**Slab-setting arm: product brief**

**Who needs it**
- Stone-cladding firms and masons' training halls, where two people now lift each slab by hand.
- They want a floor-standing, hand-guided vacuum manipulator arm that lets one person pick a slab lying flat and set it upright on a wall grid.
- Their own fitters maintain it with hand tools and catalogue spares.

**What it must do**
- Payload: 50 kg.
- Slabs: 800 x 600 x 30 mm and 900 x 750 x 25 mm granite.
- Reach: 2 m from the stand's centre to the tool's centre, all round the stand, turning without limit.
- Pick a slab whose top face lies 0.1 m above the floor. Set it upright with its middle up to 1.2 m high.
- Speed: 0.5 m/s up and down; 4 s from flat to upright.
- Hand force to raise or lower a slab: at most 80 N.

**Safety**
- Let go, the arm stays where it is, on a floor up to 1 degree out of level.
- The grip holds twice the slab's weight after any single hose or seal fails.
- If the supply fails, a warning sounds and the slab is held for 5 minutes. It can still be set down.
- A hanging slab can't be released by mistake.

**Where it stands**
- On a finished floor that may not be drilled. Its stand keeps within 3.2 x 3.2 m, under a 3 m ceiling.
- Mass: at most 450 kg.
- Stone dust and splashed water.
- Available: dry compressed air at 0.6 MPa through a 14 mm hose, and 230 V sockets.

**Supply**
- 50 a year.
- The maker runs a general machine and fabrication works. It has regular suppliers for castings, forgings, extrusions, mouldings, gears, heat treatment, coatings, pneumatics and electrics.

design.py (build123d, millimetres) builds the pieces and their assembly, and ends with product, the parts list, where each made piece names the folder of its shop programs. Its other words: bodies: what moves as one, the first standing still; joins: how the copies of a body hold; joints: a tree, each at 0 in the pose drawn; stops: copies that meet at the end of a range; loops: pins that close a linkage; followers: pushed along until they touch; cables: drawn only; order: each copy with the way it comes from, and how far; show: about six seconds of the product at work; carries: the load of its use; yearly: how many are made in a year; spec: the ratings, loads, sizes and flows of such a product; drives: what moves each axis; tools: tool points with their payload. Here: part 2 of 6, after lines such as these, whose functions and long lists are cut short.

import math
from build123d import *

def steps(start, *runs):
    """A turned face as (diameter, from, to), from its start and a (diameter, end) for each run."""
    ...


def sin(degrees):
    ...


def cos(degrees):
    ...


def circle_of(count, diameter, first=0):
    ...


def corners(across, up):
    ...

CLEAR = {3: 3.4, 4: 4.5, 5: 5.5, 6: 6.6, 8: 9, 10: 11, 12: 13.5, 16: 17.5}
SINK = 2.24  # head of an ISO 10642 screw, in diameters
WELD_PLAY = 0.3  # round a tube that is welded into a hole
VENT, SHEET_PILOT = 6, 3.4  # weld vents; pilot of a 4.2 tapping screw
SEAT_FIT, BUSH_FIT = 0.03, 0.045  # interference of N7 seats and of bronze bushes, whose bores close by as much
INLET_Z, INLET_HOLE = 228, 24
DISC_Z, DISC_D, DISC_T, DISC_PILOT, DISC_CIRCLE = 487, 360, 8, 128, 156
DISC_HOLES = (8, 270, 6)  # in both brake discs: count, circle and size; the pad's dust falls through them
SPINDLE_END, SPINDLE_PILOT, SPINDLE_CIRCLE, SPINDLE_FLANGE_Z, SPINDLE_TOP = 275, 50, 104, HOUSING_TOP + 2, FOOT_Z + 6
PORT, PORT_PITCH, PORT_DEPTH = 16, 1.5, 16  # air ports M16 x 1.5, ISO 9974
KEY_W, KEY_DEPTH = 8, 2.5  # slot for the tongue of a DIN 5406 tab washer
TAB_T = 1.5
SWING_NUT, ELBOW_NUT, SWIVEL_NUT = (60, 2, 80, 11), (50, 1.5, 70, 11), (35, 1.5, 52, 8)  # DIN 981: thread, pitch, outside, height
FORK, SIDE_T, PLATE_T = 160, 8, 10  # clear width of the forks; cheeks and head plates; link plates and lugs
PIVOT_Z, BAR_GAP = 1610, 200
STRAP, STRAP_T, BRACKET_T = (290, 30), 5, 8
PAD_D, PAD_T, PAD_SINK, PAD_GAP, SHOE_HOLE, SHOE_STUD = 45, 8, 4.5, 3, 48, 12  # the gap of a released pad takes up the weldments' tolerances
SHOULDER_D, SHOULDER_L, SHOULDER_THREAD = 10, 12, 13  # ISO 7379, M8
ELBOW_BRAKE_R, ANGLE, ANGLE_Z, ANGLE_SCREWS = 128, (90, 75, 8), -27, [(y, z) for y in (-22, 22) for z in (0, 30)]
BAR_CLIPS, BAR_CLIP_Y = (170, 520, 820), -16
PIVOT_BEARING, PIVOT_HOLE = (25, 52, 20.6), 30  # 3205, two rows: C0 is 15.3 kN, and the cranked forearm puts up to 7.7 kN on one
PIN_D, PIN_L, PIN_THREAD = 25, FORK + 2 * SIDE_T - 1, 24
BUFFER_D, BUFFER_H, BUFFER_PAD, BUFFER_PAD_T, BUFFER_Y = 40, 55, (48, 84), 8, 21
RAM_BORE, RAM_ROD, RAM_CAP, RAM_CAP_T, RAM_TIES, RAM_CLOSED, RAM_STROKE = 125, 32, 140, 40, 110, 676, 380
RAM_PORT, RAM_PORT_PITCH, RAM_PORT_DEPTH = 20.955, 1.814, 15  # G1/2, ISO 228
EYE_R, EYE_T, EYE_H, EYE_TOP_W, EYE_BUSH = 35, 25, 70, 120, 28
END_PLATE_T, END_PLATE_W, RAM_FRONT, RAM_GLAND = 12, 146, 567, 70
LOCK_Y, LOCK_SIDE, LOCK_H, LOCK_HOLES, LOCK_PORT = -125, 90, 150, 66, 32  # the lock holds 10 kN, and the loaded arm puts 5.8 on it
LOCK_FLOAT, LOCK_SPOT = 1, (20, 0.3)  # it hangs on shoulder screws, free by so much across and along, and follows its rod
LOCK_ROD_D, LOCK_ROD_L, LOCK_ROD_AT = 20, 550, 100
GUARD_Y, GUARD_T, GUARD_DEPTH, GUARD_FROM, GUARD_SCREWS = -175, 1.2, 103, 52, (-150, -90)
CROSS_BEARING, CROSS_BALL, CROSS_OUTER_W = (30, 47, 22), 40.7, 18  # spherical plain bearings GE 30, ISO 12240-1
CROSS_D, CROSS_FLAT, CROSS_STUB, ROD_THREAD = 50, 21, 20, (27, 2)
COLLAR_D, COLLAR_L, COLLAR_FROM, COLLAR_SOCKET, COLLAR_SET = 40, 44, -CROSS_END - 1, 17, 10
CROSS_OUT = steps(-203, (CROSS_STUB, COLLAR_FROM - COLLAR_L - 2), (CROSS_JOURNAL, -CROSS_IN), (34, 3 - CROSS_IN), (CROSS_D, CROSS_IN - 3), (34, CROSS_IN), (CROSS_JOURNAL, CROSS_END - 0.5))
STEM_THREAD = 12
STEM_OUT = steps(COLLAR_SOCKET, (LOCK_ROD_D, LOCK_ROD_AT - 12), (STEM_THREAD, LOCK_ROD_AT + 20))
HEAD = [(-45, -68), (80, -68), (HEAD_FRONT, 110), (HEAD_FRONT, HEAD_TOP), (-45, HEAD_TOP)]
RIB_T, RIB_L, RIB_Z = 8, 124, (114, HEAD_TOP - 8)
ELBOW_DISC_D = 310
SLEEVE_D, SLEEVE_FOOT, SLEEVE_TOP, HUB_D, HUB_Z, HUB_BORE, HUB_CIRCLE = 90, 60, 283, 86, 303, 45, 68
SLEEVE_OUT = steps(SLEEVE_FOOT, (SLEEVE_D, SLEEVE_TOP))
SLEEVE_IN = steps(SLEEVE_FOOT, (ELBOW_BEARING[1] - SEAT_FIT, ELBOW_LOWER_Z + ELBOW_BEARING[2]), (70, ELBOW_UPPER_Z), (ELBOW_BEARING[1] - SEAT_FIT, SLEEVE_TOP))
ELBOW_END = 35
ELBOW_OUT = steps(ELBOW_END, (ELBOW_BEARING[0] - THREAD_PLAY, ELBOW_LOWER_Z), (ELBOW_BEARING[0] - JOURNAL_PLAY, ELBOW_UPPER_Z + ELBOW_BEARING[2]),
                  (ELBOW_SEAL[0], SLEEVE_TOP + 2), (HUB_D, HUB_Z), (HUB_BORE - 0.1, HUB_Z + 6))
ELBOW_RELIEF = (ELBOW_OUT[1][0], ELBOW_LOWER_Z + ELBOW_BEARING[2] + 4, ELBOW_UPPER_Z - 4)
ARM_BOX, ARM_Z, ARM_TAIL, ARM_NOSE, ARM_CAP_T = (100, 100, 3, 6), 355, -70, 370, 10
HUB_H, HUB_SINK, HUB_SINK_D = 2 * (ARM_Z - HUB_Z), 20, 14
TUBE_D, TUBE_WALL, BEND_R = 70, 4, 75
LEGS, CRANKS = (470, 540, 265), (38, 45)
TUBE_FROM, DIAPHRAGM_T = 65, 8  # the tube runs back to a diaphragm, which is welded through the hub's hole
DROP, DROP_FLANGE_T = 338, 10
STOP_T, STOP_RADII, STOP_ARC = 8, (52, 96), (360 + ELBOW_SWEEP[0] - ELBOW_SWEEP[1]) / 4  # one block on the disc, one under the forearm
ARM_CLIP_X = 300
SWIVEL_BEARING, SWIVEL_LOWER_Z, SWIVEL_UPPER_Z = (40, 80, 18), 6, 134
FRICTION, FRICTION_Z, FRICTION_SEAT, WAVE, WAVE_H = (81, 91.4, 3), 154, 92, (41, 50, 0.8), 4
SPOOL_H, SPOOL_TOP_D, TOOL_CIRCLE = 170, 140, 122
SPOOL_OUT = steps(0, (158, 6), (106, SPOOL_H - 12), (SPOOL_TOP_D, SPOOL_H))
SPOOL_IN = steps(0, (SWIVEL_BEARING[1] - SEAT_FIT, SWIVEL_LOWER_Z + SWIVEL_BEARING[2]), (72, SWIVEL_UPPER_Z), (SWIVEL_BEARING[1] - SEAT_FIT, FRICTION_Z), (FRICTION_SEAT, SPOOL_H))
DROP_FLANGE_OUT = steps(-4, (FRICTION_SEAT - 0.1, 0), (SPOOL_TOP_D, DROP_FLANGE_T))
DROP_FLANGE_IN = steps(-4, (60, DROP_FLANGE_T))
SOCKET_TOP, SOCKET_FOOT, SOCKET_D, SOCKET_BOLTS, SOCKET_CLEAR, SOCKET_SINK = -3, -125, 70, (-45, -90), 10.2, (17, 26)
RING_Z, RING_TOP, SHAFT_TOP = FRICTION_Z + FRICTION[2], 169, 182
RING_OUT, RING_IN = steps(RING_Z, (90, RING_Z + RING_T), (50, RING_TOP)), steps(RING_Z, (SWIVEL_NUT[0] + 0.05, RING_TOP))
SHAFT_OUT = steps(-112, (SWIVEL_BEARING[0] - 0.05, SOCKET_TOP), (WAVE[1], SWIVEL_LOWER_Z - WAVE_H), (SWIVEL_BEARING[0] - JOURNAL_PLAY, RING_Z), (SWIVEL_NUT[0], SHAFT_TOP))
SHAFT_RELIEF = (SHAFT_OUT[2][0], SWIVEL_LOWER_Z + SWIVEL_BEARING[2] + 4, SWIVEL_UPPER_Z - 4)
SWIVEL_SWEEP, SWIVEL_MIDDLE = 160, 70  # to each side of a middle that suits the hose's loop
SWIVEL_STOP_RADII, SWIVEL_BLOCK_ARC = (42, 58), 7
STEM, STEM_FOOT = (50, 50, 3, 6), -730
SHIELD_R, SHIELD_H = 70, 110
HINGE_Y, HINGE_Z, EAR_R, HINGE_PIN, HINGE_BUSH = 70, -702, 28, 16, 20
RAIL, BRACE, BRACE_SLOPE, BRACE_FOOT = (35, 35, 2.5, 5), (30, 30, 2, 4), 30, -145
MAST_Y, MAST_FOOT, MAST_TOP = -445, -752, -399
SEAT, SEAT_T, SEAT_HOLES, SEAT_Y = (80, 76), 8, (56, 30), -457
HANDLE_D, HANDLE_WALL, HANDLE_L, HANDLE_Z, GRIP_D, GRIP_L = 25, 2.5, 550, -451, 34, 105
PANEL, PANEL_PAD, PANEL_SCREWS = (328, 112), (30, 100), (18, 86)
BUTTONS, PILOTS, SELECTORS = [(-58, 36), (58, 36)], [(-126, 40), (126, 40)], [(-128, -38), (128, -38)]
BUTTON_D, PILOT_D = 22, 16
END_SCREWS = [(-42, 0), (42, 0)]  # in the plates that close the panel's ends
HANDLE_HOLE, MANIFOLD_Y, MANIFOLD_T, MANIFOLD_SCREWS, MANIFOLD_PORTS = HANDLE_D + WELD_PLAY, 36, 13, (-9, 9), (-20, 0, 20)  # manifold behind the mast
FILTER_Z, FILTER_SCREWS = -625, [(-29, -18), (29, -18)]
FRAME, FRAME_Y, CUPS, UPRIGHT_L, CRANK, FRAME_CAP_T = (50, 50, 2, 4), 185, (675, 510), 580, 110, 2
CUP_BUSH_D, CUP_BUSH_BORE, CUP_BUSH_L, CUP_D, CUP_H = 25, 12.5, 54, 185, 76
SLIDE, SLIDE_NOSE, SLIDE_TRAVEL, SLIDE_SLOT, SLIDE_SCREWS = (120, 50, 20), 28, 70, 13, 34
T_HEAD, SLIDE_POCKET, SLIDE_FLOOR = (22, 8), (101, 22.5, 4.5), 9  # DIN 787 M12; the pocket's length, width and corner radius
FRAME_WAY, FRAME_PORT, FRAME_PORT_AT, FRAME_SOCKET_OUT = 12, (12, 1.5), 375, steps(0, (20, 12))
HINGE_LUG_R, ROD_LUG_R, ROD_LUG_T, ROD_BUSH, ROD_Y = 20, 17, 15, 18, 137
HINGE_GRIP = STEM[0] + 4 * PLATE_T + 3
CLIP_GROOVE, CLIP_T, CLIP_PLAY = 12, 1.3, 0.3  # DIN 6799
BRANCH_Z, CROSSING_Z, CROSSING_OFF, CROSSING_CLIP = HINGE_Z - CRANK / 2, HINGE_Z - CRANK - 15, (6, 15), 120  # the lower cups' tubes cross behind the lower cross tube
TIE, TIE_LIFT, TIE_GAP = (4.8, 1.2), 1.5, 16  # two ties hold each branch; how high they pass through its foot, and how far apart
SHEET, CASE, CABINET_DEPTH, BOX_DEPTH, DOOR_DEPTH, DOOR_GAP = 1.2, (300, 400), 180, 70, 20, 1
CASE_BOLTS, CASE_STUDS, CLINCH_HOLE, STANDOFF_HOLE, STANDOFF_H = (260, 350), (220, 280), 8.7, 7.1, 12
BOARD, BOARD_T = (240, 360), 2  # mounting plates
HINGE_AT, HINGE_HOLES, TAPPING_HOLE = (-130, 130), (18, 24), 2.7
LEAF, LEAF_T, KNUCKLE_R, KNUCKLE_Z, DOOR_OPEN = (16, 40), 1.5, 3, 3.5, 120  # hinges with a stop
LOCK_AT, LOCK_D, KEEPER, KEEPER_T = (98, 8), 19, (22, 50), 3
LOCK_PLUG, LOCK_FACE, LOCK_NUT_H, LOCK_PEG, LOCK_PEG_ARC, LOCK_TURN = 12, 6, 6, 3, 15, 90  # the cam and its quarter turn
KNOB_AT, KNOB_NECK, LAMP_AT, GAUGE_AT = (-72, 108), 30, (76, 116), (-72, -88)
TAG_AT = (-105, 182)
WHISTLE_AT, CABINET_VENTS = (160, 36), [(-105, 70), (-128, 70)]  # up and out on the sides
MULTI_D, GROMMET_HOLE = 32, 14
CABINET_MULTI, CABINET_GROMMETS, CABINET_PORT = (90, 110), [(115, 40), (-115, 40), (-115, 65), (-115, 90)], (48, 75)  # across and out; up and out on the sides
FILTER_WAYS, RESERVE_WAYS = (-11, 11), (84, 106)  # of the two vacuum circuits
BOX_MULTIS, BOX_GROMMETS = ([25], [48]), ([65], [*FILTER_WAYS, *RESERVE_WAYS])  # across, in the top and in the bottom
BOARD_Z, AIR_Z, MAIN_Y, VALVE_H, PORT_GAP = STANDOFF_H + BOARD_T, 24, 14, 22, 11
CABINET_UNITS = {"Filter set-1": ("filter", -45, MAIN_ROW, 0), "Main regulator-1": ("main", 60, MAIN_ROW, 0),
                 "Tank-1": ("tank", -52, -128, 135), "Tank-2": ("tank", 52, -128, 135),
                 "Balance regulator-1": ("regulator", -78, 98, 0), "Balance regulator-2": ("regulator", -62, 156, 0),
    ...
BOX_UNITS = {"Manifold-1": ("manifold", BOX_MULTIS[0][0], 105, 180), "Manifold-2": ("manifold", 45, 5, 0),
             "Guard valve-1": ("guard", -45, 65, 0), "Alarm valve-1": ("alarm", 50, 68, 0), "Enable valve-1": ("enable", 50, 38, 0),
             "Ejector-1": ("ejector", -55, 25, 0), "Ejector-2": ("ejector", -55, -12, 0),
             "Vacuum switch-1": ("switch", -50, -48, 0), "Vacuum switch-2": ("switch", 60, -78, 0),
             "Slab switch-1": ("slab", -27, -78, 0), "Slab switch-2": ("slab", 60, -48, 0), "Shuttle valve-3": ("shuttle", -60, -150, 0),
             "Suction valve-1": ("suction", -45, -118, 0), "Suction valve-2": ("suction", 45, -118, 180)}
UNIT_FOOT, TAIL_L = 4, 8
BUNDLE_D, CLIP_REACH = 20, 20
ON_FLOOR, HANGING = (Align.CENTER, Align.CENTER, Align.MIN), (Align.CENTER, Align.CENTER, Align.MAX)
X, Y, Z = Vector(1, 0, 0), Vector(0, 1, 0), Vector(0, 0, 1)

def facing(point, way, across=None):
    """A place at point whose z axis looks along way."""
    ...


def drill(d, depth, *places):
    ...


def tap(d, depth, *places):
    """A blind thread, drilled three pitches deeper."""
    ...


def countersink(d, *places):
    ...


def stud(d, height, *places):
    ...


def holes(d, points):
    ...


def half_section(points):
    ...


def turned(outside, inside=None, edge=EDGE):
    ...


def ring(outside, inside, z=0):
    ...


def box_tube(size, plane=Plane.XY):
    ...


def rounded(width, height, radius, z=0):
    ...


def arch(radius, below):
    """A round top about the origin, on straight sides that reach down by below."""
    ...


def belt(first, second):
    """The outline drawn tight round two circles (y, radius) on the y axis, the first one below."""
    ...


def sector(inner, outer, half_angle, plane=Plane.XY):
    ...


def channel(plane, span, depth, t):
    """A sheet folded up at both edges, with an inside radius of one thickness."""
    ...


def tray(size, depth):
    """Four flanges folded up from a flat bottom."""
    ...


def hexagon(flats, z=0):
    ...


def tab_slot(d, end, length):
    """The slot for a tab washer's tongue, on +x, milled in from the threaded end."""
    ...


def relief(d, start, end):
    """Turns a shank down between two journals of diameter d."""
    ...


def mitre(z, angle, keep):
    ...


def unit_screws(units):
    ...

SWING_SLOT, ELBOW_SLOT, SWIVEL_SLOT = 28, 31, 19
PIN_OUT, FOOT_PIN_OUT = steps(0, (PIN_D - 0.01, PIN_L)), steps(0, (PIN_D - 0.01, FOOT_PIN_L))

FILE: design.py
# ---- Mounts of the lift cylinder
def make_cylinder_eye():
    with BuildPart() as p:
        with BuildSketch():
            with BuildLine():
                shoulder = (EYE_R * cos(-20), EYE_R * sin(-20))
                Polyline(shoulder, (EYE_TOP_W / 2, EYE_H - 6), (EYE_TOP_W / 2, EYE_H), (-EYE_TOP_W / 2, EYE_H), (-EYE_TOP_W / 2, EYE_H - 6), (-shoulder[0], shoulder[1]))
                ThreePointArc((-shoulder[0], shoulder[1]), (0, -EYE_R), shoulder)
            make_face()
            holes(EYE_BUSH, [(0, 0)])
        extrude(amount=EYE_T, dir=Z)
    return p.part


GUARD_THREAD = 12
GUARD_HOLES = [facing((s * END_PLATE_W / 2, y, END_PLATE_T / 2), X * s) for s in (-1, 1) for y in GUARD_SCREWS]


def end_plate():
    near, far = GUARD_Y + GUARD_T, RAM_CAP / 2
    with BuildSketch() as plan:
        with Locations((0, (near + far) / 2)):
            RectangleRounded(END_PLATE_W, far - near, 4)
        holes(CLEAR[12], corners(RAM_TIES, RAM_TIES))
        holes(LOCK_ROD_D + 4, [(0, LOCK_Y)])
    return plan.sketch


def make_cylinder_foot_plate():
    with BuildPart() as p:
        extrude(end_plate(), END_PLATE_T)
        tap(5, GUARD_THREAD, *GUARD_HOLES)
    return p.part


LOCK_SCREWS, LOCK_SCREW_HOLE = [(x, LOCK_Y + y) for x, y in corners(LOCK_HOLES, LOCK_HOLES)], SHOULDER_D + 2 * LOCK_FLOAT


def make_cylinder_head_plate():
    with BuildPart() as p:
        extrude(end_plate(), END_PLATE_T)
        Hole(RAM_GLAND / 2 + 0.5)
        with Locations(*((x, y, END_PLATE_T) for x, y in LOCK_SCREWS)):
            CounterBoreHole(LOCK_SCREW_HOLE / 2, LOCK_SPOT[0] / 2, LOCK_SPOT[1])
        tap(5, GUARD_THREAD, *GUARD_HOLES)
    return p.part


GUARD_W, GUARD_L = END_PLATE_W + 2 * GUARD_T, RAM_FRONT + END_PLATE_T + 2 - GUARD_FROM
GUARD_ROWS = [station + END_PLATE_T / 2 - GUARD_FROM - GUARD_L / 2 for station in (EYE_H, RAM_FRONT)]


def make_guard():
    with BuildPart() as p:
        extrude(channel(Plane.XZ, GUARD_W, GUARD_DEPTH, GUARD_T), GUARD_L / 2, both=True)
        drill(CLEAR[5] + 0.5, GUARD_W, *(facing((GUARD_W / 2, row, y - GUARD_Y), X) for row in GUARD_ROWS for y in GUARD_SCREWS))
    return p.part


CROSS_FLAT_L = 44


def make_cross_shaft():
    with BuildPart() as p:
        revolve(turned(CROSS_OUT), Axis.Z)
        with Locations((CROSS_FLAT, 0, 0)):
            Box(CROSS_D, CROSS_D, CROSS_FLAT_L, align=(Align.MIN, Align.CENTER, Align.CENTER), mode=Mode.SUBTRACT)
        drill(ROD_THREAD[0], CROSS_D, facing((CROSS_FLAT, 0, 0), X))  # M27 x 2, the ISO 15552 rod end
        tap(10, PIN_THREAD, (0, 0, CROSS_OUT[-1][2]))
    return p.part


COLLAR_OUT, COLLAR_IN = steps(0, (COLLAR_D, COLLAR_L)), steps(0, (CROSS_BEARING[0], COLLAR_L))


def make_lock_rod_collar():
    with BuildPart() as p:
        revolve(turned(COLLAR_OUT, COLLAR_IN), Axis.Z)
        drill(LOCK_ROD_D + 0.5, COLLAR_D / 2 - COLLAR_SOCKET, facing((COLLAR_D / 2, 0, COLLAR_FROM - LOCK_Y), X))
        drill(6, COLLAR_D / 2, facing((-COLLAR_D / 2, 0, COLLAR_SET), -X))
    return p.part


def make_lock_rod_stem():
    with BuildPart() as p:
        revolve(turned(STEM_OUT), Axis.Z)
    return p.part


LOCK_ROD_THREAD = 24


def make_lock_rod():
    with BuildPart() as p:
        Cylinder(LOCK_ROD_D / 2, LOCK_ROD_L, align=ON_FLOOR)
        tap(STEM_THREAD, LOCK_ROD_THREAD, (0, 0, LOCK_ROD_L))
    return p.part


def make_foot_pin():
    with BuildPart() as p:
        revolve(turned(FOOT_PIN_OUT, edge=1), Axis.Z)
        Hole(10 / 2)
    return p.part


# ---- Head and A3, elbow
def make_head_plate():
    with BuildPart() as p:
        with BuildSketch():
            Polygon(*HEAD, align=None)
            holes(PIVOT_HOLE, [(0, 0), (0, BAR_GAP)])
        extrude(amount=SIDE_T)
    return p.part


def make_head_rib():
    with BuildPart() as p:
        with BuildSketch():
            Rectangle(RIB_L, FORK)
            holes(SLEEVE_D + WELD_PLAY, [(0, 0)])
        extrude(amount=RIB_T)
    return p.part


def make_elbow_sleeve():
    with BuildPart() as p:
        revolve(turned(SLEEVE_OUT, SLEEVE_IN, 1), Axis.Z)
    return p.part


def make_elbow_disc():
    with BuildPart() as p:
        with BuildSketch():
            Circle(ELBOW_DISC_D / 2)
            holes(SLEEVE_D + 1, [(0, 0)])
            holes(DISC_HOLES[2], circle_of(*DISC_HOLES[:2]))
        extrude(amount=DISC_T)
    return p.part


def make_elbow_spindle():
    with BuildPart() as p:
        revolve(turned(ELBOW_OUT, edge=1), Axis.Z)
        relief(*ELBOW_RELIEF)
        drill(8, HUB_Z - SLEEVE_TOP, *((x, y, HUB_Z) for x, y in circle_of(8, HUB_CIRCLE, 22.5)))
        tab_slot(ELBOW_NUT[0], ELBOW_END, ELBOW_SLOT)
    return p.part


# ---- Forearm
def make_forearm_box():
    with BuildPart() as p:
        extrude(box_tube(ARM_BOX, Plane.YZ.offset(ARM_TAIL)), ARM_NOSE - ARM_TAIL)
        Hole((HUB_D + WELD_PLAY) / 2)
        drill(3, ARM_BOX[2], (ARM_CLIP_X, BAR_CLIP_Y, ARM_BOX[1] / 2))
    return p.part


HUB_OUT, HUB_IN = steps(0, (HUB_D, HUB_H)), steps(0, (HUB_BORE, HUB_H))


def make_forearm_hub():
    with BuildPart() as p:
        revolve(turned(HUB_OUT, HUB_IN), Axis.Z)
        with Locations((0, 0, HUB_H)), PolarLocations(HUB_CIRCLE / 2, 8, 22.5):
            CounterBoreHole(CLEAR[8] / 2, HUB_SINK_D / 2, HUB_SINK)
    return p.part


def make_tail_cap():
    with BuildPart() as p:
        with BuildSketch():
            RectangleRounded(ARM_BOX[0], ARM_BOX[1], ARM_BOX[3])
            holes(8, ANGLE_SCREWS)
        extrude(amount=ARM_CAP_T)
    return p.part


def make_nose_cap():
    with BuildPart() as p:
        with BuildSketch():
            RectangleRounded(ARM_BOX[0], ARM_BOX[1], ARM_BOX[3])
            holes(TUBE_D + WELD_PLAY, [(0, 0)])
        extrude(amount=ARM_CAP_T)
    return p.part


def make_forearm_diaphragm():
    side = ARM_BOX[0] - 2 * ARM_BOX[2] - WELD_PLAY
    with BuildPart() as p:
        with BuildSketch():
            RectangleRounded(side, side, 5)
            holes(TUBE_D + WELD_PLAY, [(0, 0)])
        extrude(amount=DIAPHRAGM_T)
    return p.part


def make_elbow_stop():
    with BuildPart() as p:
        extrude(sector(*STOP_RADII, STOP_ARC), STOP_T, dir=Z)
    return p.part


# Forearm tubes: length on the axis, and the mitres at start and end
ROOT_TUBE, MIDDLE_TUBE = (LEGS[0] - TUBE_FROM, 0, -CRANKS[0] / 2), (LEGS[1], CRANKS[0] / 2, -CRANKS[1] / 2)
OUTER_TUBE, DROP_TUBE = (LEGS[2] - BEND_R, CRANKS[1] / 2, 0), (DROP - BEND_R, 0, 0)


def forearm_tube(length, start, end):
    with BuildPart() as p:
        extrude(ring(TUBE_D, TUBE_D - 2 * TUBE_WALL, -TUBE_D), length + 2 * TUBE_D)
        mitre(0, start, Keep.TOP)
        mitre(length, end, Keep.BOTTOM)
    return p.part


def make_root_tube():
    return forearm_tube(*ROOT_TUBE)


def make_middle_tube():
    return forearm_tube(*MIDDLE_TUBE)


def make_outer_tube():
    return forearm_tube(*OUTER_TUBE)


def make_drop_tube():
    return forearm_tube(*DROP_TUBE)


def make_drop_flange():
    with BuildPart() as p:
        revolve(turned(DROP_FLANGE_OUT, DROP_FLANGE_IN), Axis.Z)
        with PolarLocations(TOOL_CIRCLE / 2, 6, 30):
            Hole(CLEAR[8] / 2)
    return p.part


# ---- A4, swivel
def make_swivel_housing():
    with BuildPart() as p:
        revolve(turned(SPOOL_OUT, SPOOL_IN), Axis.Z)
        drill(8, 12, *((x, y, SPOOL_H) for x, y in circle_of(6, TOOL_CIRCLE, 30)))
    return p.part


def make_swivel_shaft():
    with BuildPart() as p:
        revolve(turned(SHAFT_OUT), Axis.Z)
        relief(*SHAFT_RELIEF)
        drill(SOCKET_CLEAR, SOCKET_D, *(facing((SOCKET_D / 2, 0, z), X) for z in SOCKET_BOLTS))
        tab_slot(SWIVEL_NUT[0], SHAFT_TOP, SWIVEL_SLOT)
    return p.part


def make_swivel_thrust_ring():
    with BuildPart() as p:
        revolve(turned(RING_OUT, RING_IN), Axis.Z)
    return p.part


def make_swivel_friction_washer():
    with BuildPart() as p:
        extrude(ring(FRICTION[1], FRICTION[0]), FRICTION[2])
    return p.part


# ---- Tool post and handle bracket
SOCKET_OUT, SOCKET_IN = steps(SOCKET_FOOT, (SOCKET_D, SOCKET_TOP)), steps(SOCKET_FOOT, (SWIVEL_BEARING[0], SOCKET_TOP))


def make_post_socket():
    with BuildPart() as p:
        revolve(turned(SOCKET_OUT, SOCKET_IN), Axis.Z)
        heads = [facing((-SOCKET_D / 2, 0, z), -X) for z in SOCKET_BOLTS]
        drill(10, SOCKET_D, *heads)
        drill(SOCKET_CLEAR, SOCKET_D / 2, *heads)
        drill(SOCKET_SINK[0], SOCKET_D / 2 - SOCKET_SINK[1], *heads)
    return p.part


def make_swivel_stop_block():
    with BuildPart() as p:
        extrude(sector(*SWIVEL_STOP_RADII, SWIVEL_BLOCK_ARC), STOP_T, dir=Z)
    return p.part


def make_swivel_stop():
    with BuildPart() as p:
        extrude(sector(SOCKET_D / 2, SWIVEL_STOP_RADII[1], 180 - SWIVEL_SWEEP - SWIVEL_BLOCK_ARC), STOP_T, dir=Z)
    return p.part


def straight(size, length):
    with BuildPart() as p:
        extrude(box_tube(size), length)
    return p.part


POST_L, HANDLE_ARM_L, CROSS_TUBE_L = SOCKET_FOOT - STEM_FOOT, -MAST_Y - RAIL[0] / 2 - STEM[0] / 2 - PLATE_T, CUPS[0] - FRAME[0]


def make_tool_post():
    return straight(STEM, POST_L)


def make_post_shield():
    with BuildPart() as p:
        with BuildSketch():
            with Locations((0, SHIELD_H - SHIELD_R)):
                add(arch(SHIELD_R, SHIELD_H - SHIELD_R))
            holes(5, [(x, FILTER_Z + z - STEM_FOOT) for x, z in FILTER_SCREWS])
            holes(VENT, [(0, HINGE_Z - STEM_FOOT)])
        extrude(amount=PLATE_T)
    return p.part


def make_hinge_ear():
    with BuildPart() as p:
        extrude(arch(EAR_R, HINGE_Y + STEM[0] / 2 - 8), PLATE_T)
        Hole(HINGE_BUSH / 2)
    return p.part


def make_handle_arm():
    return straight(RAIL, HANDLE_ARM_L)


BRACE_L = (BRACE_FOOT - MAST_Y - RAIL[0] / 2) / cos(BRACE_SLOPE)
BRACE_MITRES = (BRACE_SLOPE - 90, BRACE_SLOPE)


def make_handle_brace():
    with BuildPart() as p:
        extrude(box_tube(BRACE, Plane.XY.offset(-2 * BRACE[0])), BRACE_L + 4 * BRACE[0])
        mitre(0, BRACE_MITRES[0], Keep.TOP)
        mitre(BRACE_L, BRACE_MITRES[1], Keep.BOTTOM)
        drill(4, BRACE[2], facing((-BRACE[0] / 2, 0, BRACE_L / 2), -X))  # weld vent
    return p.part


def make_manifold_pad():
    with BuildPart() as p:
        with BuildSketch():
            RectangleRounded(PANEL_PAD[0], 16, 2)
            holes(4, [(x, 0) for x in MANIFOLD_SCREWS])
        extrude(amount=SEAT_T)
    return p.part


def make_handle_mast():
    with BuildPart() as p:
        extrude(box_tube(RAIL), MAST_TOP - MAST_FOOT)
        drill(HANDLE_HOLE, RAIL[0], facing((RAIL[0] / 2, 0, HANDLE_Z - MAST_FOOT), X))
    return p.part


def make_cylinder_seat():
    with BuildPart() as p:
        with BuildSketch():
            RectangleRounded(*SEAT, 4)
            holes(6, corners(*SEAT_HOLES))
        extrude(amount=SEAT_T)
    return p.part


def make_handle_bar():
    with BuildPart() as p:
        extrude(ring(HANDLE_D, HANDLE_D - 2 * HANDLE_WALL), HANDLE_L)
    return p.part


def make_panel_pad():
    with BuildPart() as p:
        with BuildSketch():
            RectangleRounded(*PANEL_PAD, 3)
            holes(4, corners(*PANEL_SCREWS))
        extrude(amount=DOOR_DEPTH)
    return p.part


PANEL_ENDS = [facing((s * PANEL[0] / 2, 0, DOOR_DEPTH / 2), X * s, Y) for s in (-1, 1)]


def make_control_panel():
    with BuildPart() as p:
        tray(PANEL, DOOR_DEPTH)
        for d, points in ((BUTTON_D + 0.5, BUTTONS), (PILOT_D + 0.3, PILOTS + SELECTORS), (CLEAR[4], corners(*PANEL_SCREWS))):
            drill(d, SHEET, *((x, y, SHEET) for x, y in points))
        drill(TAPPING_HOLE, SHEET, *(end * Pos(x, y) for end in PANEL_ENDS for x, y in END_SCREWS))
    return p.part


def make_panel_end():
    with BuildPart() as p:
        with BuildSketch():
            RectangleRounded(PANEL[1], DOOR_DEPTH, 2)
            holes(4, END_SCREWS)
        extrude(amount=SHEET)
    return p.part


# ---- Cup frame
CUP_STATIONS = (UPRIGHT_L / 2 - CUPS[1] / 2, UPRIGHT_L / 2 + CUPS[1] / 2)


def upright(drop):
    """It opens into the cross tube that lies so far under the hinge."""
    with BuildPart() as p:
        extrude(box_tube(FRAME), UPRIGHT_L)
        drill(CUP_BUSH_D, FRAME[1], *(facing((0, FRAME[1] / 2, z), Y) for z in CUP_STATIONS))
        drill(FRAME_WAY, FRAME[2], facing((FRAME[0] / 2, 0, UPRIGHT_L / 2 - drop), X))
    return p.part


def make_frame_upright():
    return upright(0)


def make_right_upright():
    return upright(CRANK)


def make_frame_cross_tube():
    with BuildPart() as p:
        extrude(box_tube(FRAME), CROSS_TUBE_L)
        drill(FRAME_WAY, FRAME[2], facing((FRAME[0] / 2, 0, FRAME_PORT_AT), X))
    return p.part


def make_frame_socket():
    with BuildPart() as p:
        revolve(turned(FRAME_SOCKET_OUT), Axis.Z)
        Hole(FRAME_PORT[0] / 2)
    return p.part


def make_frame_cap():
    with BuildPart() as p:
        extrude(rounded(FRAME[0] - 2, FRAME[1] - 2, FRAME[3] - 1), FRAME_CAP_T)
    return p.part


CUP_BUSH_OUT = steps(0, (CUP_BUSH_D - 0.2, CUP_BUSH_L))


def make_cup_bush():
    with BuildPart() as p:
        revolve(turned(CUP_BUSH_OUT), Axis.Z)
        Hole(CUP_BUSH_BORE / 2)
    return p.part


def make_cup_slide():
    """The cup's axis is z; the slot runs from it along x."""
    with BuildPart() as p:
        with BuildSketch(), Locations((SLIDE[0] / 2 - SLIDE_NOSE, 0)):
            Rectangle(*SLIDE[:2])
        extrude(amount=SLIDE[2])
        with BuildSketch(Plane.XY.offset(SLIDE_FLOOR)), Locations((SLIDE_TRAVEL / 2, 0)):
            RectangleRounded(*SLIDE_POCKET)
        extrude(amount=SLIDE[2], mode=Mode.SUBTRACT)
        with BuildSketch(), Locations((SLIDE_TRAVEL / 2, 0)):
            SlotCenterToCenter(SLIDE_TRAVEL, SLIDE_SLOT)
        extrude(amount=SLIDE_FLOOR, mode=Mode.SUBTRACT)
        screws = [facing((x, y, 0), -Z) for x, y in corners(SLIDE_SCREWS, SLIDE_SCREWS)]
        drill(CLEAR[6], SLIDE[2], *screws)
        countersink(6, *screws)
    return p.part


def make_hinge_lug():
    with BuildPart() as p:
        extrude(arch(HINGE_LUG_R, FRAME_Y - FRAME[1] / 2 - HINGE_Y), PLATE_T)
        Hole(HINGE_PIN / 2)
    return p.part


def make_rod_lug():
    with BuildPart() as p:
        extrude(arch(ROD_LUG_R, FRAME_Y - FRAME[1] / 2 - ROD_Y), ROD_LUG_T)
        Hole(ROD_BUSH / 2)
    return p.part


def pin_steps(grip):
    return steps(-grip - 6, (HINGE_PIN - 0.03, 0), (24, 4))


def pin_groove(grip):
    """The groove for a DIN 6799 clip, just past the pin's grip."""
    return CLIP_GROOVE, -grip - CLIP_PLAY - CLIP_T, -grip - CLIP_PLAY


def headed_pin(grip):
    with BuildPart() as p:
        revolve(turned(pin_steps(grip), edge=0.3), Axis.Z)
        extrude(ring(HINGE_PIN, *pin_groove(grip)[:2]), CLIP_T, mode=Mode.SUBTRACT)
    return p.part


def make_hinge_pin():
    return headed_pin(HINGE_GRIP)


# ---- Cabinets; x is across, y up and z out from the back
def hinge_holes(edge, way):
    """Where a hinge's leaf is screwed to the side of a tray, whose rim is at edge."""
    return [(y + s * HINGE_HOLES[1] / 2, edge + way * (HINGE_HOLES[0] - DOOR_GAP) / 2) for y in HINGE_AT for s in (-1, 1)]


def closed_tray(depth):
    """A case or a door, with its four corners welded shut."""
    tray(CASE, depth)
    stud(4 * SHEET - 0.2, depth - SHEET / 2, *((x, y, SHEET / 2) for x, y in corners(CASE[0] - 4 * SHEET, CASE[1] - 4 * SHEET)))


def case(depth):
    closed_tray(depth)
    drill(CLINCH_HOLE, SHEET, *((x, y, SHEET) for x, y in corners(*CASE_BOLTS)))
    drill(STANDOFF_HOLE, SHEET, *((x, y, SHEET) for x, y in corners(*CASE_STUDS)))
    drill(TAPPING_HOLE, SHEET, *(facing((-CASE[0] / 2, y, z), -X) for y, z in hinge_holes(depth, -1)))


def make_cabinet():
    with BuildPart() as p:
        case(CABINET_DEPTH)
        drill(MULTI_D + 0.5, SHEET, facing((CABINET_MULTI[0], CASE[1] / 2, CABINET_MULTI[1]), Y))
        drill(GROMMET_HOLE, SHEET, *(facing((x, CASE[1] / 2, z), Y) for x, z in CABINET_GROMMETS))
        drill(4, SHEET, *(facing((CASE[0] / 2, y, z), X) for y, z in CABINET_VENTS))
        drill(PORT + 0.5, CASE[0], facing((CASE[0] / 2, *CABINET_PORT), X))
    return p.part


def box_ways(across):
    """The ways in through the gripper box's top, and those through its bottom."""
    return [facing((x, s * CASE[1] / 2, BOARD_Z + AIR_Z), Y * s, X) for side, s in zip(across, (1, -1)) for x in side]


def make_gripper_box():
    with BuildPart() as p:
        case(BOX_DEPTH)
        drill(MULTI_D + 0.5, SHEET, *box_ways(BOX_MULTIS))
        drill(GROMMET_HOLE, SHEET, *box_ways(BOX_GROMMETS))
        drill(PILOT_D + 0.3, SHEET, facing((-CASE[0] / 2, *WHISTLE_AT), -X))
    return p.part


def door():
    """Its face lies on z = 0 and its flanges point to the case, so x runs the other way."""
    closed_tray(DOOR_DEPTH)
    drill(LOCK_D + 0.3, SHEET, (-LOCK_AT[0], LOCK_AT[1], SHEET))
    drill(TAPPING_HOLE, SHEET, *(facing((CASE[0] / 2, y, z), X) for y, z in hinge_holes(DOOR_DEPTH, -1)))


def make_cabinet_door():
    with BuildPart() as p:
        door()
    return p.part


def make_gripper_box_door():
    with BuildPart() as p:
        door()
        drill(KNOB_NECK + 0.5, SHEET, (-KNOB_AT[0], KNOB_AT[1], SHEET))
        drill(PILOT_D + 0.3, SHEET, *((-x, y, SHEET) for x, y in (LAMP_AT, GAUGE_AT)))
        drill(CLEAR[4], SHEET, (-TAG_AT[0], TAG_AT[1], SHEET))
    return p.part


def make_lock_keeper():
    with BuildPart() as p:
        Box(*KEEPER, KEEPER_T, align=ON_FLOOR)
    return p.part


def mounting_plate(units):
    with BuildPart() as p:
        with BuildSketch():
            RectangleRounded(*BOARD, 5)
            holes(CLEAR[5], corners(*CASE_STUDS))
            holes(SHEET_PILOT, unit_screws(units.values()))
        extrude(amount=BOARD_T)
    return p.part


def make_cabinet_plate():
    return mounting_plate(CABINET_UNITS)


def make_gripper_box_plate():
    return mounting_plate(BOX_UNITS)


# ---- Standard parts
SOCKET_HEAD = {4: (7, 3), 6: (10, 5), 8: (13, 6), 10: (16, 8)}  # head diameter and key
BUTTON_HEAD = {3: (5.7, 1.65, 2), 4: (7.6, 2.2, 2.5), 5: (9.5, 2.75, 3), 6: (10.5, 3.3, 4)}  # diameter, height, key
TAPPING_HEAD = {3.5: (6.6, 2.9), 4.2: (8, 3.5)}  # diameter, height
HEXAGON = {8: (13, 5.3), 16: (24, 10)}  # across flats, height of a bolt's head


def cap_screw(d, length):
    head, key = SOCKET_HEAD[d]
    with BuildPart() as p:
        revolve(turned(steps(-length, (d, 0), (head, d)), edge=d / 12), Axis.Z)
        extrude(hexagon(key, d), -d / 2, mode=Mode.SUBTRACT)
    return p.part


def sunk_screw(d, length, head=None):
    head = head or SINK * d
    with BuildPart() as p:
        revolve(half_section([(0, 0), (head / 2, 0), (d / 2, (d - head) / 2), (d / 2, 0.5 - length), (d / 2 - 0.5, -length), (0, -length)]), Axis.Z)
        extrude(hexagon(round(0.6 * d)), -0.4 * d, mode=Mode.SUBTRACT)
    return p.part


def button_screw(d, length):
    head, height, key = BUTTON_HEAD[d]
    with BuildPart() as p:
        revolve(half_section([(0, -length), (d / 2, -length), (d / 2, 0), (head / 2, 0), (head / 2 - 0.3, height / 3), (0.65 * key, height), (0, height)]), Axis.Z)
        extrude(hexagon(key, height), -height / 2, mode=Mode.SUBTRACT)
    return p.part


def hex_bolt(d, length):
    with BuildPart() as p:
        Cylinder(d / 2, length, align=HANGING)
        extrude(hexagon(HEXAGON[d][0]), HEXAGON[d][1])
    return p.part


def hex_nut(d, flats, height):
    with BuildPart() as p:
        extrude(hexagon(flats), height)
        Hole(d / 2)
    return p.part


def plain_ring(bore, outside, height):
    with BuildPart() as p:
        extrude(ring(outside, bore), height)
    return p.part


def dowel(d, length):
    with BuildPart() as p:
        revolve(turned(steps(0, (d, length)), edge=1), Axis.Z)
    return p.part


def make_shoulder_screw():
    """z = 0 is the shoulder, which seats on the work."""
    with BuildPart() as p:
        revolve(turned(steps(-SHOULDER_THREAD, (8, 0), (SHOULDER_D - 0.02, SHOULDER_L), (16, SHOULDER_L + 7))), Axis.Z)
        extrude(hexagon(5, SHOULDER_L + 7), -4, mode=Mode.SUBTRACT)
    return p.part


def set_screw(d, length):
    with BuildPart() as p:
        revolve(turned(steps(-length, (d, 0))), Axis.Z)
        extrude(hexagon(d / 2), -d / 2, mode=Mode.SUBTRACT)
    return p.part


CUP_BOLT_L = 80


def make_cup_bolt():
    with BuildPart() as p:
        Cylinder(12 / 2, CUP_BOLT_L, align=HANGING)
        Box(T_HEAD[0], T_HEAD[0], T_HEAD[1], align=ON_FLOOR)
    return p.part


def tapping_screw(d, length):
    head, height = TAPPING_HEAD[d]
    with BuildPart() as p:
        revolve(half_section([(0, -length), (0.1 * d, -length), (d / 2, 0.8 * d - length), (d / 2, 0), (head / 2, 0), (head / 2, 0.58 * height), (head / 3, height), (0, height)]), Axis.Z)
    return p.part


def make_clinch_nut():
    with BuildPart() as p:
        revolve(turned(steps(-0.9, (CLINCH_HOLE, 0), (11, 4)), edge=0), Axis.Z)
        Hole(6 / 2)
    return p.part


def make_e_clip():
    with BuildPart() as p:
        with BuildSketch():
            Circle(23 / 2)
            Circle(CLIP_GROOVE / 2, mode=Mode.SUBTRACT)
            Rectangle(23, 10.4, align=(Align.MIN, Align.CENTER), mode=Mode.SUBTRACT)
        extrude(amount=CLIP_T)
    return p.part


def bearing_ring(bore, outside, width):
    with BuildPart() as p:
        revolve(turned(steps(0, (outside, width)), steps(0, (bore, width)), 0.6), Axis.Z)
    return p.part


def ball_rings(size, rows=1):
    bore, outside, width = size
    race, ball = bore + 0.32 * (outside - bore), 0.25 * (outside - bore)
    tracks = [(0, 0, width * (k + 0.5) / rows) for k in range(rows)]
    with BuildPart() as inner:
        add(bearing_ring(bore, race, width))
        with Locations(*tracks):
            Torus((bore + outside) / 4, ball / 2 + 0.02, mode=Mode.SUBTRACT)
    with BuildPart() as outer:
        add(bearing_ring(race + 0.04, outside, width))
        with Locations(*tracks):
            Torus((bore + outside) / 4, ball / 2)
    return inner.part, outer.part


def spherical_rings():
    """Inner and outer ring, about their middle."""
    with BuildPart() as inner:
        Sphere(CROSS_BALL / 2)
        Box(CROSS_BALL + 1, CROSS_BALL + 1, CROSS_BEARING[2], mode=Mode.INTERSECT)
        Hole(CROSS_BEARING[0] / 2)
    with BuildPart() as outer:
        revolve(turned(steps(-CROSS_OUTER_W / 2, (CROSS_BEARING[1], CROSS_OUTER_W / 2))), Axis.Z)
        Sphere(CROSS_BALL / 2 + 0.02, mode=Mode.SUBTRACT)
    return inner.part, outer.part


def make_wave_spring():
    bore, outside, t = WAVE
    swing = (WAVE_H - t) / 2 + 0.15
    with BuildPart() as p:
        for start in range(0, 360, 120):
            for a in range(start, start + 121, 10):
                with BuildSketch(Plane.XZ.rotated((0, 0, a))), Locations(((bore + outside) / 4, WAVE_H / 2 + swing * sin(3 * a))):
                    Rectangle((outside - bore) / 2, t)
            loft()
    return p.part

def taper_rings(size):
    """Cone and cup; the cup's back lies on z = 0."""
    bore, outside, width = size
    small, large, cup = (bore + 0.45 * (outside - bore)) / 2, outside / 2 - 2.5, 0.78 * width
    with BuildPart() as cone:
        revolve(half_section([(bore / 2, 0), (small, 0), (large, cup), (large - 4, width), (bore / 2 + 1, width), (bore / 2, width - 1)]), Axis.Z)
    with BuildPart() as shell:
        revolve(half_section([(small + 0.02, 0), (outside / 2 - 1, 0), (outside / 2, 1), (outside / 2, cup), (large + 0.02, cup)]), Axis.Z)
    return cone.part, shell.part


def lip_seal(size):
    shaft, outside, width = size
    with BuildPart() as p:
        revolve(half_section([(outside / 2, 0), (outside / 2, width), (shaft / 2 + 0.1, width), (shaft / 2, 2), (shaft / 2 + 2, 2), (shaft / 2 + 3, width - 2), (outside / 2 - 2, width - 2), (outside / 2 - 2, 0)]), Axis.Z)
    return p.part


def slotted_nut(size):
    thread, _, outside, height = size
    with BuildPart() as p:
        with BuildSketch():
            Circle(outside / 2)
            Circle(thread / 2, mode=Mode.SUBTRACT)
            with PolarLocations(outside / 2, 4):
                Rectangle(5, 6, mode=Mode.SUBTRACT)
        extrude(amount=height)
    return p.part


def tab_washer(size):
    thread, _, outside, _ = size
    with BuildPart() as p:
        with BuildSketch():
            Circle(outside / 2 - 5)
            with PolarLocations(outside / 2 - 3, 13):
                Rectangle(8, 5)
            Circle(thread / 2 + 0.1, mode=Mode.SUBTRACT)
            with Locations((thread / 2 - KEY_DEPTH + 0.3, 0)):
                Rectangle(KEY_DEPTH + 1, KEY_W - 0.4, align=(Align.MIN, Align.CENTER))
        extrude(amount=TAB_T)
    return p.part


def flanged_bush(bore, seat, flange):
    """It fills a plate from z = 0, and its flange lies on top."""
    with BuildPart() as p:
        revolve(turned(steps(0, (seat + BUSH_FIT, PLATE_T), (flange[0], PLATE_T + flange[1])), edge=0.3), Axis.Z)
        Hole(bore / 2)
    return p.part


def make_friction_pad():
    with BuildPart() as p:
        Cylinder(PAD_D / 2, PAD_T, align=ON_FLOOR)
        drill(CLEAR[5], PAD_T, (0, 0, PAD_T))
        drill(11, PAD_SINK, (0, 0, PAD_T))
    return p.part


def make_buffer():
    with BuildPart() as p:
        revolve(half_section([(0, 0.5 - BUFFER_PAD_T), (4, 0.5 - BUFFER_PAD_T), (4, 0), (BUFFER_D / 2, 0), (BUFFER_D / 2, BUFFER_H - 4), (BUFFER_D / 2 - 4, BUFFER_H), (0, BUFFER_H)]), Axis.Z)
    return p.part


def make_weld_elbow():
    with BuildPart() as p:
        with BuildSketch(Plane.XZ):
            with Locations((BEND_R, 0)):
                Circle(TUBE_D / 2)
                Circle(TUBE_D / 2 - TUBE_WALL, mode=Mode.SUBTRACT)
        revolve(axis=Axis.Z, revolution_arc=90)
    return p.part


def make_grip():
    with BuildPart() as p:
        Cylinder(GRIP_D / 2, GRIP_L, align=ON_FLOOR)
        fillet(p.edges().filter_by(GeomType.CIRCLE), 3)
        drill(0.97 * HANDLE_D, GRIP_L - 4, facing((0, 0, 0), -Z))
    return p.part


def grommet(hole, bore, wall):
    with BuildPart() as p:
        revolve(turned(steps(-wall - 2, (hole + 1.6, -wall), (hole, 0), (hole + 6, 3)), edge=0.2), Axis.Z)
        Hole(bore / 2)
    return p.part


def make_hose_clip():
    """A P-clip: its screw is at the origin and the hose runs along x."""
    with BuildPart() as p:
        with BuildSketch(Plane.YZ):
            with Locations((-CLIP_REACH, BUNDLE_D / 2 + 2)):
                Circle(BUNDLE_D / 2 + 2)
            with Locations((7, 0)):
                Rectangle(CLIP_REACH + 7, 2, align=(Align.MAX, Align.MIN))
            holes(BUNDLE_D + 1, [(-CLIP_REACH, BUNDLE_D / 2 + 2)])
        extrude(amount=6, both=True)
        drill(CLEAR[3], 2, (0, 0, 2))
    return p.part


def make_hose_tie():
    with BuildPart() as p:
        with BuildSketch():
            add(belt((0, TUBE_D / 2 + 1.2), (TUBE_D / 2 + BUNDLE_D / 2 + 1, BUNDLE_D / 2 + 1.7)))
            add(belt((0, TUBE_D / 2), (TUBE_D / 2 + BUNDLE_D / 2 + 1, BUNDLE_D / 2 + 0.5)), mode=Mode.SUBTRACT)
            with Locations((0, TUBE_D / 2 + BUNDLE_D + 5)):
                Rectangle(7, 6)
        extrude(amount=6)
    return p.part


def make_branch_tie():
    """Round an upright, and through the foot of the branch on its +x side."""
    with BuildPart() as p:
        with BuildSketch(), Locations((TIE_LIFT / 2, 0)):
            RectangleRounded(FRAME[0] + TIE_LIFT + 2 * TIE[1], FRAME[1] + 2 * TIE[1], FRAME[3] + TIE[1])
            with Locations((0, FRAME[1] / 2 + 2)):
                Rectangle(6, 4)
            RectangleRounded(FRAME[0] + TIE_LIFT, FRAME[1], FRAME[3], mode=Mode.SUBTRACT)
        extrude(amount=TIE[0] / 2, both=True)
    return p.part


def hinge_leaf(side, length, *knuckles):
    """A leaf on that side of the pin, which lies along y, with knuckles of that length."""
    with Locations((side * (LEAF[0] + KNUCKLE_Z) / 2, 0, 0)):
        Box(LEAF[0] - KNUCKLE_Z, LEAF[1], LEAF_T, align=ON_FLOOR)
    with Locations(*((side * (KNUCKLE_Z - KNUCKLE_R / 2), y, 0) for y in knuckles)):
        Box(KNUCKLE_R, length, LEAF_T, align=ON_FLOOR)
    with Locations(*((0, y, KNUCKLE_Z) for y in knuckles)):
        Cylinder(KNUCKLE_R, length, rotation=(90, 0, 0))
    drill(4, LEAF_T, *((side * HINGE_HOLES[0] / 2, s * HINGE_HOLES[1] / 2, LEAF_T) for s in (-1, 1)))


HINGE_LINE = facing((0, -LEAF[1] / 2, KNUCKLE_Z), Y)


def make_door_hinge():
    with BuildPart() as p:
        hinge_leaf(-1, LEAF[1] / 4, -3 * LEAF[1] / 8, 3 * LEAF[1] / 8)
        stud(KNUCKLE_R, LEAF[1], HINGE_LINE)
    return p.part


def make_door_hinge_leaf():
    knuckle = LEAF[1] / 2 - 0.2
    with BuildPart() as p:
        hinge_leaf(1, knuckle, 0)
        with Locations(Pos(0, 0, KNUCKLE_Z) * Rot(0, DOOR_OPEN, 0)):  # the heel that stops the door
            Box(5.5, knuckle, KNUCKLE_Z - LEAF_T, align=(Align.MAX, Align.CENTER, Align.MAX))
        drill(KNUCKLE_R + 0.06, LEAF[1], HINGE_LINE * Pos(0, 0, LEAF[1]))
    return p.part


def panel_head(neck, length, *runs):
    """The part of a panel-mounted unit that shows, on a threaded neck."""
    with BuildPart() as p:
        revolve(turned(steps(-length, (neck, 0), *runs), edge=1), Axis.Z)
    return p.part


def tails(ways):
    return circle_of(ways, 12 * (ways > 1), 90)


def panel_valve(neck, side, depth, ways):
    """The part behind the panel, which screws on the neck; it has a push-in fitting for each way."""
    with BuildPart() as p:
        extrude(rounded(side, side, 4), -depth)
        drill(neck, 14, (0, 0, 0))
        stud(8, TAIL_L, *(facing((x, y, -depth), -Z) for x, y in tails(ways)))
    return p.part


def make_selector_head():
    with BuildPart() as p:
        revolve(turned(steps(-12, (PILOT_D, 0), (24, 7)), edge=1), Axis.Z)
        extrude(rounded(26, 8, 3, 7), 12)
    return p.part


LOCK_REACH = DOOR_DEPTH + DOOR_GAP + 4 + KEEPER_T


def make_lock_barrel():
    with BuildPart() as p:
        extrude(rounded(30, 38, 3), 3)
        stud(18, LOCK_FACE)
        Cylinder(LOCK_D / 2, LOCK_REACH, align=HANGING)
        drill(LOCK_PLUG + 0.06, LOCK_REACH + LOCK_FACE, (0, 0, LOCK_FACE))
        notch = Plane.XY.offset(-LOCK_REACH).rotated((0, 0, LOCK_TURN / 2))
        extrude(sector(LOCK_PLUG / 2, LOCK_D, LOCK_TURN / 2 + LOCK_PEG_ARC, notch), LOCK_PEG + 0.2, dir=Z, mode=Mode.SUBTRACT)
    return p.part


def make_lock_cam():
    """With the plug that turns it, and the peg that ends its quarter turn."""
    with BuildPart() as p:
        with Locations((0, 0, LOCK_FACE)):
            Cylinder(LOCK_PLUG / 2, LOCK_REACH + LOCK_FACE, align=HANGING)
            Box(2, 9, 4, align=HANGING, mode=Mode.SUBTRACT)
        with Locations((-12, 0, -LOCK_REACH)):
            Box(54, 20, 3, align=(Align.MIN, Align.CENTER, Align.MAX))
        extrude(sector(LOCK_PLUG / 2 - 1, LOCK_D / 2, LOCK_PEG_ARC, Plane.XY.offset(-LOCK_REACH)), LOCK_PEG, dir=Z)
    return p.part


# ---- Air fittings
THREAD_L, TAIL, BULKHEAD_L, UNION_L = 13, (75, 0, 20), 34, 26
HOSE, FERRULE, TUBE_SOCKET = (16, 10), (24, 35), (12.1, 18)  # rubber hose, outside and bore; its screwed ferrule, across flats and long; the socket of a 12 mm push-in tube
COLUMN_SEAT = 5.6  # from the column's skin to where a union's corners bear inside it


def ferrule(mouth, hose=HOSE):
    """A hexagonal sleeve, screwed on round a nipple; the hose goes into the gap between them."""
    extrude(mouth * hexagon(FERRULE[0]), -FERRULE[1])
    extrude(mouth * ring(hose[0] + 0.2, hose[1]), 5 - FERRULE[1], mode=Mode.SUBTRACT)


def make_hose_elbow():
    """A male elbow: its thread points to -z, its hose tail along x."""
    with BuildPart() as p:
        Cylinder(PORT / 2, THREAD_L, align=HANGING)
        extrude(hexagon(22), 7)
        stud(19, 30)
        stud(14, TAIL[0] - FERRULE[1], facing((0, 0, TAIL[2]), X))
        ferrule(facing(TAIL, X))
        drill(8, THREAD_L + TAIL[2], (0, 0, TAIL[2]))
        drill(8, TAIL[0], facing(TAIL, X))
    return p.part


SPOUT, BURST_L = (28, 0, 20), 70
VALVE_PILOT, VALVE_TAP, VALVE_BLEED = ((0, y, 54) for y in (9, 0, -9))


def spouted(d, height):
    """The body of a fitting for the lift cylinder's port, with a female spout along x."""
    Cylinder(RAM_PORT / 2, THREAD_L, align=HANGING)
    extrude(hexagon(27), 7)
    stud(d, height)
    stud(22, SPOUT[0], facing((0, 0, SPOUT[2]), X))
    drill(PORT, THREAD_L, facing(SPOUT, X))
    drill(10, THREAD_L + SPOUT[2], (0, 0, SPOUT[2]))
    drill(10, SPOUT[0], facing(SPOUT, X))


def make_cylinder_elbow():
    with BuildPart() as p:
        spouted(24, 33)
    return p.part


def make_blocking_valve():
    """A banjo valve, with fittings for its pilot and for two taps on the cylinder's side of its seat."""
    with BuildPart() as p:
        spouted(30, VALVE_TAP[2] - TAIL_L)
        stud(8, TAIL_L, *((x, y, z - TAIL_L) for x, y, z in (VALVE_PILOT, VALVE_TAP, VALVE_BLEED)))
        stud(8, 10, facing((-14, 0, 26), -X))  # bleed screw, on the cylinder's side of the seat
    return p.part


def make_hose_burst_valve():
    with BuildPart() as p:
        Cylinder(PORT / 2, THREAD_L - 1, align=HANGING)
        extrude(hexagon(22), BURST_L - FERRULE[1])
        ferrule(Pos(0, 0, BURST_L))
        Hole(8 / 2, BURST_L)
    return p.part


def make_bulkhead_union():
    """It screws on an elbow's thread from inside the wall, and takes the tube there."""
    with BuildPart() as p:
        extrude(hexagon(24), -THREAD_L - 2)
        Cylinder(19 / 2, BULKHEAD_L, align=HANGING)
        drill(PORT, THREAD_L, (0, 0, 0))
        drill(*TUBE_SOCKET, facing((0, 0, -BULKHEAD_L), -Z))
        Hole(8 / 2)
    return p.part


def make_hose_union():
    with BuildPart() as p:
        Cylinder(PORT / 2, 10, align=HANGING)
        extrude(hexagon(22), 8)
        stud(19, UNION_L)
        drill(*TUBE_SOCKET, (0, 0, UNION_L))
        Hole(8 / 2)
    return p.part


ELBOW_TAIL, FRAME_ELBOW, CUP_ELBOW = (22, 0, 12), (*FRAME_PORT, 9, 17), (10, 1, 7, 13)  # thread, pitch, length and spanner


def push_in_elbow(d, _, length, flats):
    with BuildPart() as p:
        Cylinder(d / 2, length, align=HANGING)
        extrude(hexagon(flats), 5)
        stud(12.8, ELBOW_TAIL[2] + 7)
        stud(12, ELBOW_TAIL[0], facing((0, 0, ELBOW_TAIL[2]), X))
        drill(5.5, length + ELBOW_TAIL[2], (0, 0, ELBOW_TAIL[2]))
        drill(6, ELBOW_TAIL[0], facing(ELBOW_TAIL, X))
    return p.part


NIPPLE_FROM, NIPPLE_TO, UNION_SIDE, SUPPLY_HOSE = 20, 121, 40, (14, 10)


def make_inlet_nipple():
    with BuildPart() as p:
        revolve(turned(steps(NIPPLE_FROM - 9, (PORT, 76))), Axis.Z)
        extrude(hexagon(22, 76), NIPPLE_TO - FERRULE[1] - 76)
        ferrule(Pos(0, 0, NIPPLE_TO), SUPPLY_HOSE)
        Hole(8 / 2, NIPPLE_TO)
    return p.part


UNION_TOP = SPINDLE_END - 14


def make_union_body():
    with BuildPart() as p:
        extrude(rounded(UNION_SIDE, UNION_SIDE, 8, UNION_TOP), INLET_Z - 14 - UNION_TOP)
        drill(18.1, 22, (0, 0, UNION_TOP))
        drill(9, UNION_TOP - INLET_Z + 5, (0, 0, UNION_TOP))
        drill(PORT, 10, facing((UNION_SIDE / 2, 0, INLET_Z), X))
        drill(9, UNION_SIDE / 2, facing((UNION_SIDE / 2, 0, INLET_Z), X))
    return p.part


def make_union_rotor():
    with BuildPart() as p:
        revolve(turned(steps(UNION_TOP - 22, (18, SPINDLE_END), (PORT, SPINDLE_END + 11))), Axis.Z)
        extrude(hexagon(24, SPINDLE_END), -12)
        Hole(9 / 2, SPINDLE_TOP)
    return p.part


def make_multi_connector():
    with BuildPart() as p:
        revolve(turned(steps(-14, (MULTI_D, 0), (40, 8), (32, 26))), Axis.Z)
    return p.part


BRANCH_T, BRANCH_Y, BRANCH_PORT, BRANCH_AXIS = 18, 36, 21, 11.5


def make_vacuum_branch():
    """Its foot lies on z = 0, with a tunnel for each tie; two ports look along y to the cups, and the feed along z."""
    with BuildPart() as p:
        extrude(rounded(24, 26, 2), 5)
        with BuildSketch(Plane.XY.offset(5)), Locations((BRANCH_Y / 2 - 1, 0)):
            RectangleRounded(BRANCH_Y + 22, 26, 2)
        extrude(amount=BRANCH_T - 5)
        stud(12, BRANCH_PORT, *(facing((BRANCH_Y, 0, BRANCH_AXIS), way) for way in (Y, -Y)))
        stud(12, 8, (BRANCH_Y / 2, 0, BRANCH_T))
        with Locations((0, 0, TIE_LIFT)), GridLocations(1, TIE_GAP, 1, 2):
            Box(24, TIE[0] + 0.4, TIE[1] + 0.2, align=ON_FLOOR, mode=Mode.SUBTRACT)
    return p.part


def make_tube_clip():
    """Its pad lies on z = 0, and two tubes run along x, one over the other."""
    with BuildPart() as p:
        extrude(rounded(24, 12, 2), 1.5)
        with BuildSketch(Plane.YZ), Locations((0, sum(CROSSING_OFF) / 2)):
            SlotCenterToCenter(CROSSING_OFF[1] - CROSSING_OFF[0], 11.4, rotation=90)
            SlotCenterToCenter(CROSSING_OFF[1] - CROSSING_OFF[0], 8.6, rotation=90, mode=Mode.SUBTRACT)
        extrude(amount=4, both=True)
    return p.part


def make_panel_manifold():
    with BuildPart() as p:
        extrude(rounded(2 * MANIFOLD_PORTS[-1] + 12, 14, 3), MANIFOLD_T)
        stud(8, TAIL_L, *((x, 0, MANIFOLD_T) for x in MANIFOLD_PORTS))
        drill(CLEAR[4], MANIFOLD_T, *((x, 0, MANIFOLD_T) for x in MANIFOLD_SCREWS))
    return p.part


FILTER_H, FILTER_SIDE = 92, 44
FILTER_IN = [(x, FILTER_H / 2 + 8, STRAP_T + BOARD_Z + AIR_Z - PLATE_T) for x in FILTER_WAYS]
FILTER_OUT = [(FILTER_SIDE / 2 + 8, -32, z) for z in (13, 27)]


def make_vacuum_filter():
    """One chamber for each circuit."""
    with BuildPart() as p:
        extrude(rounded(FILTER_SIDE, FILTER_H, 8), FILTER_SIDE)
        fillet(p.edges().group_by(Axis.Z)[-1], 3)
        stud(12, 10, *(facing(mouth, -Y) for mouth in FILTER_IN), *(facing(mouth, -X) for mouth in FILTER_OUT))
        with Locations(*FILTER_SCREWS):
            Box(16, 14, UNIT_FOOT, align=ON_FLOOR)
            Hole(CLEAR[5] / 2)
    return p.part


CUP_PORT, CUP_THREAD = (36, 0, 28), 12


def make_cup_holder():
    """The metal back of a vacuum cup; z = 0 is the slide's far face."""
    with BuildPart() as p:
        revolve(turned(steps(SLIDE[2], (68, 40), (120, 46))), Axis.Z)
        stud(14, CUP_PORT[0], facing((0, 0, CUP_PORT[2]), X))
        drill(6, 18, (0, 0, 46))
        drill(CUP_ELBOW[0], CUP_ELBOW[2] + 2, facing(CUP_PORT, X))
        drill(6, CUP_PORT[0], facing(CUP_PORT, X))
        drill(6, CUP_THREAD, *(facing((x, y, SLIDE[2]), -Z) for x, y in corners(SLIDE_SCREWS, SLIDE_SCREWS)))
    return p.part
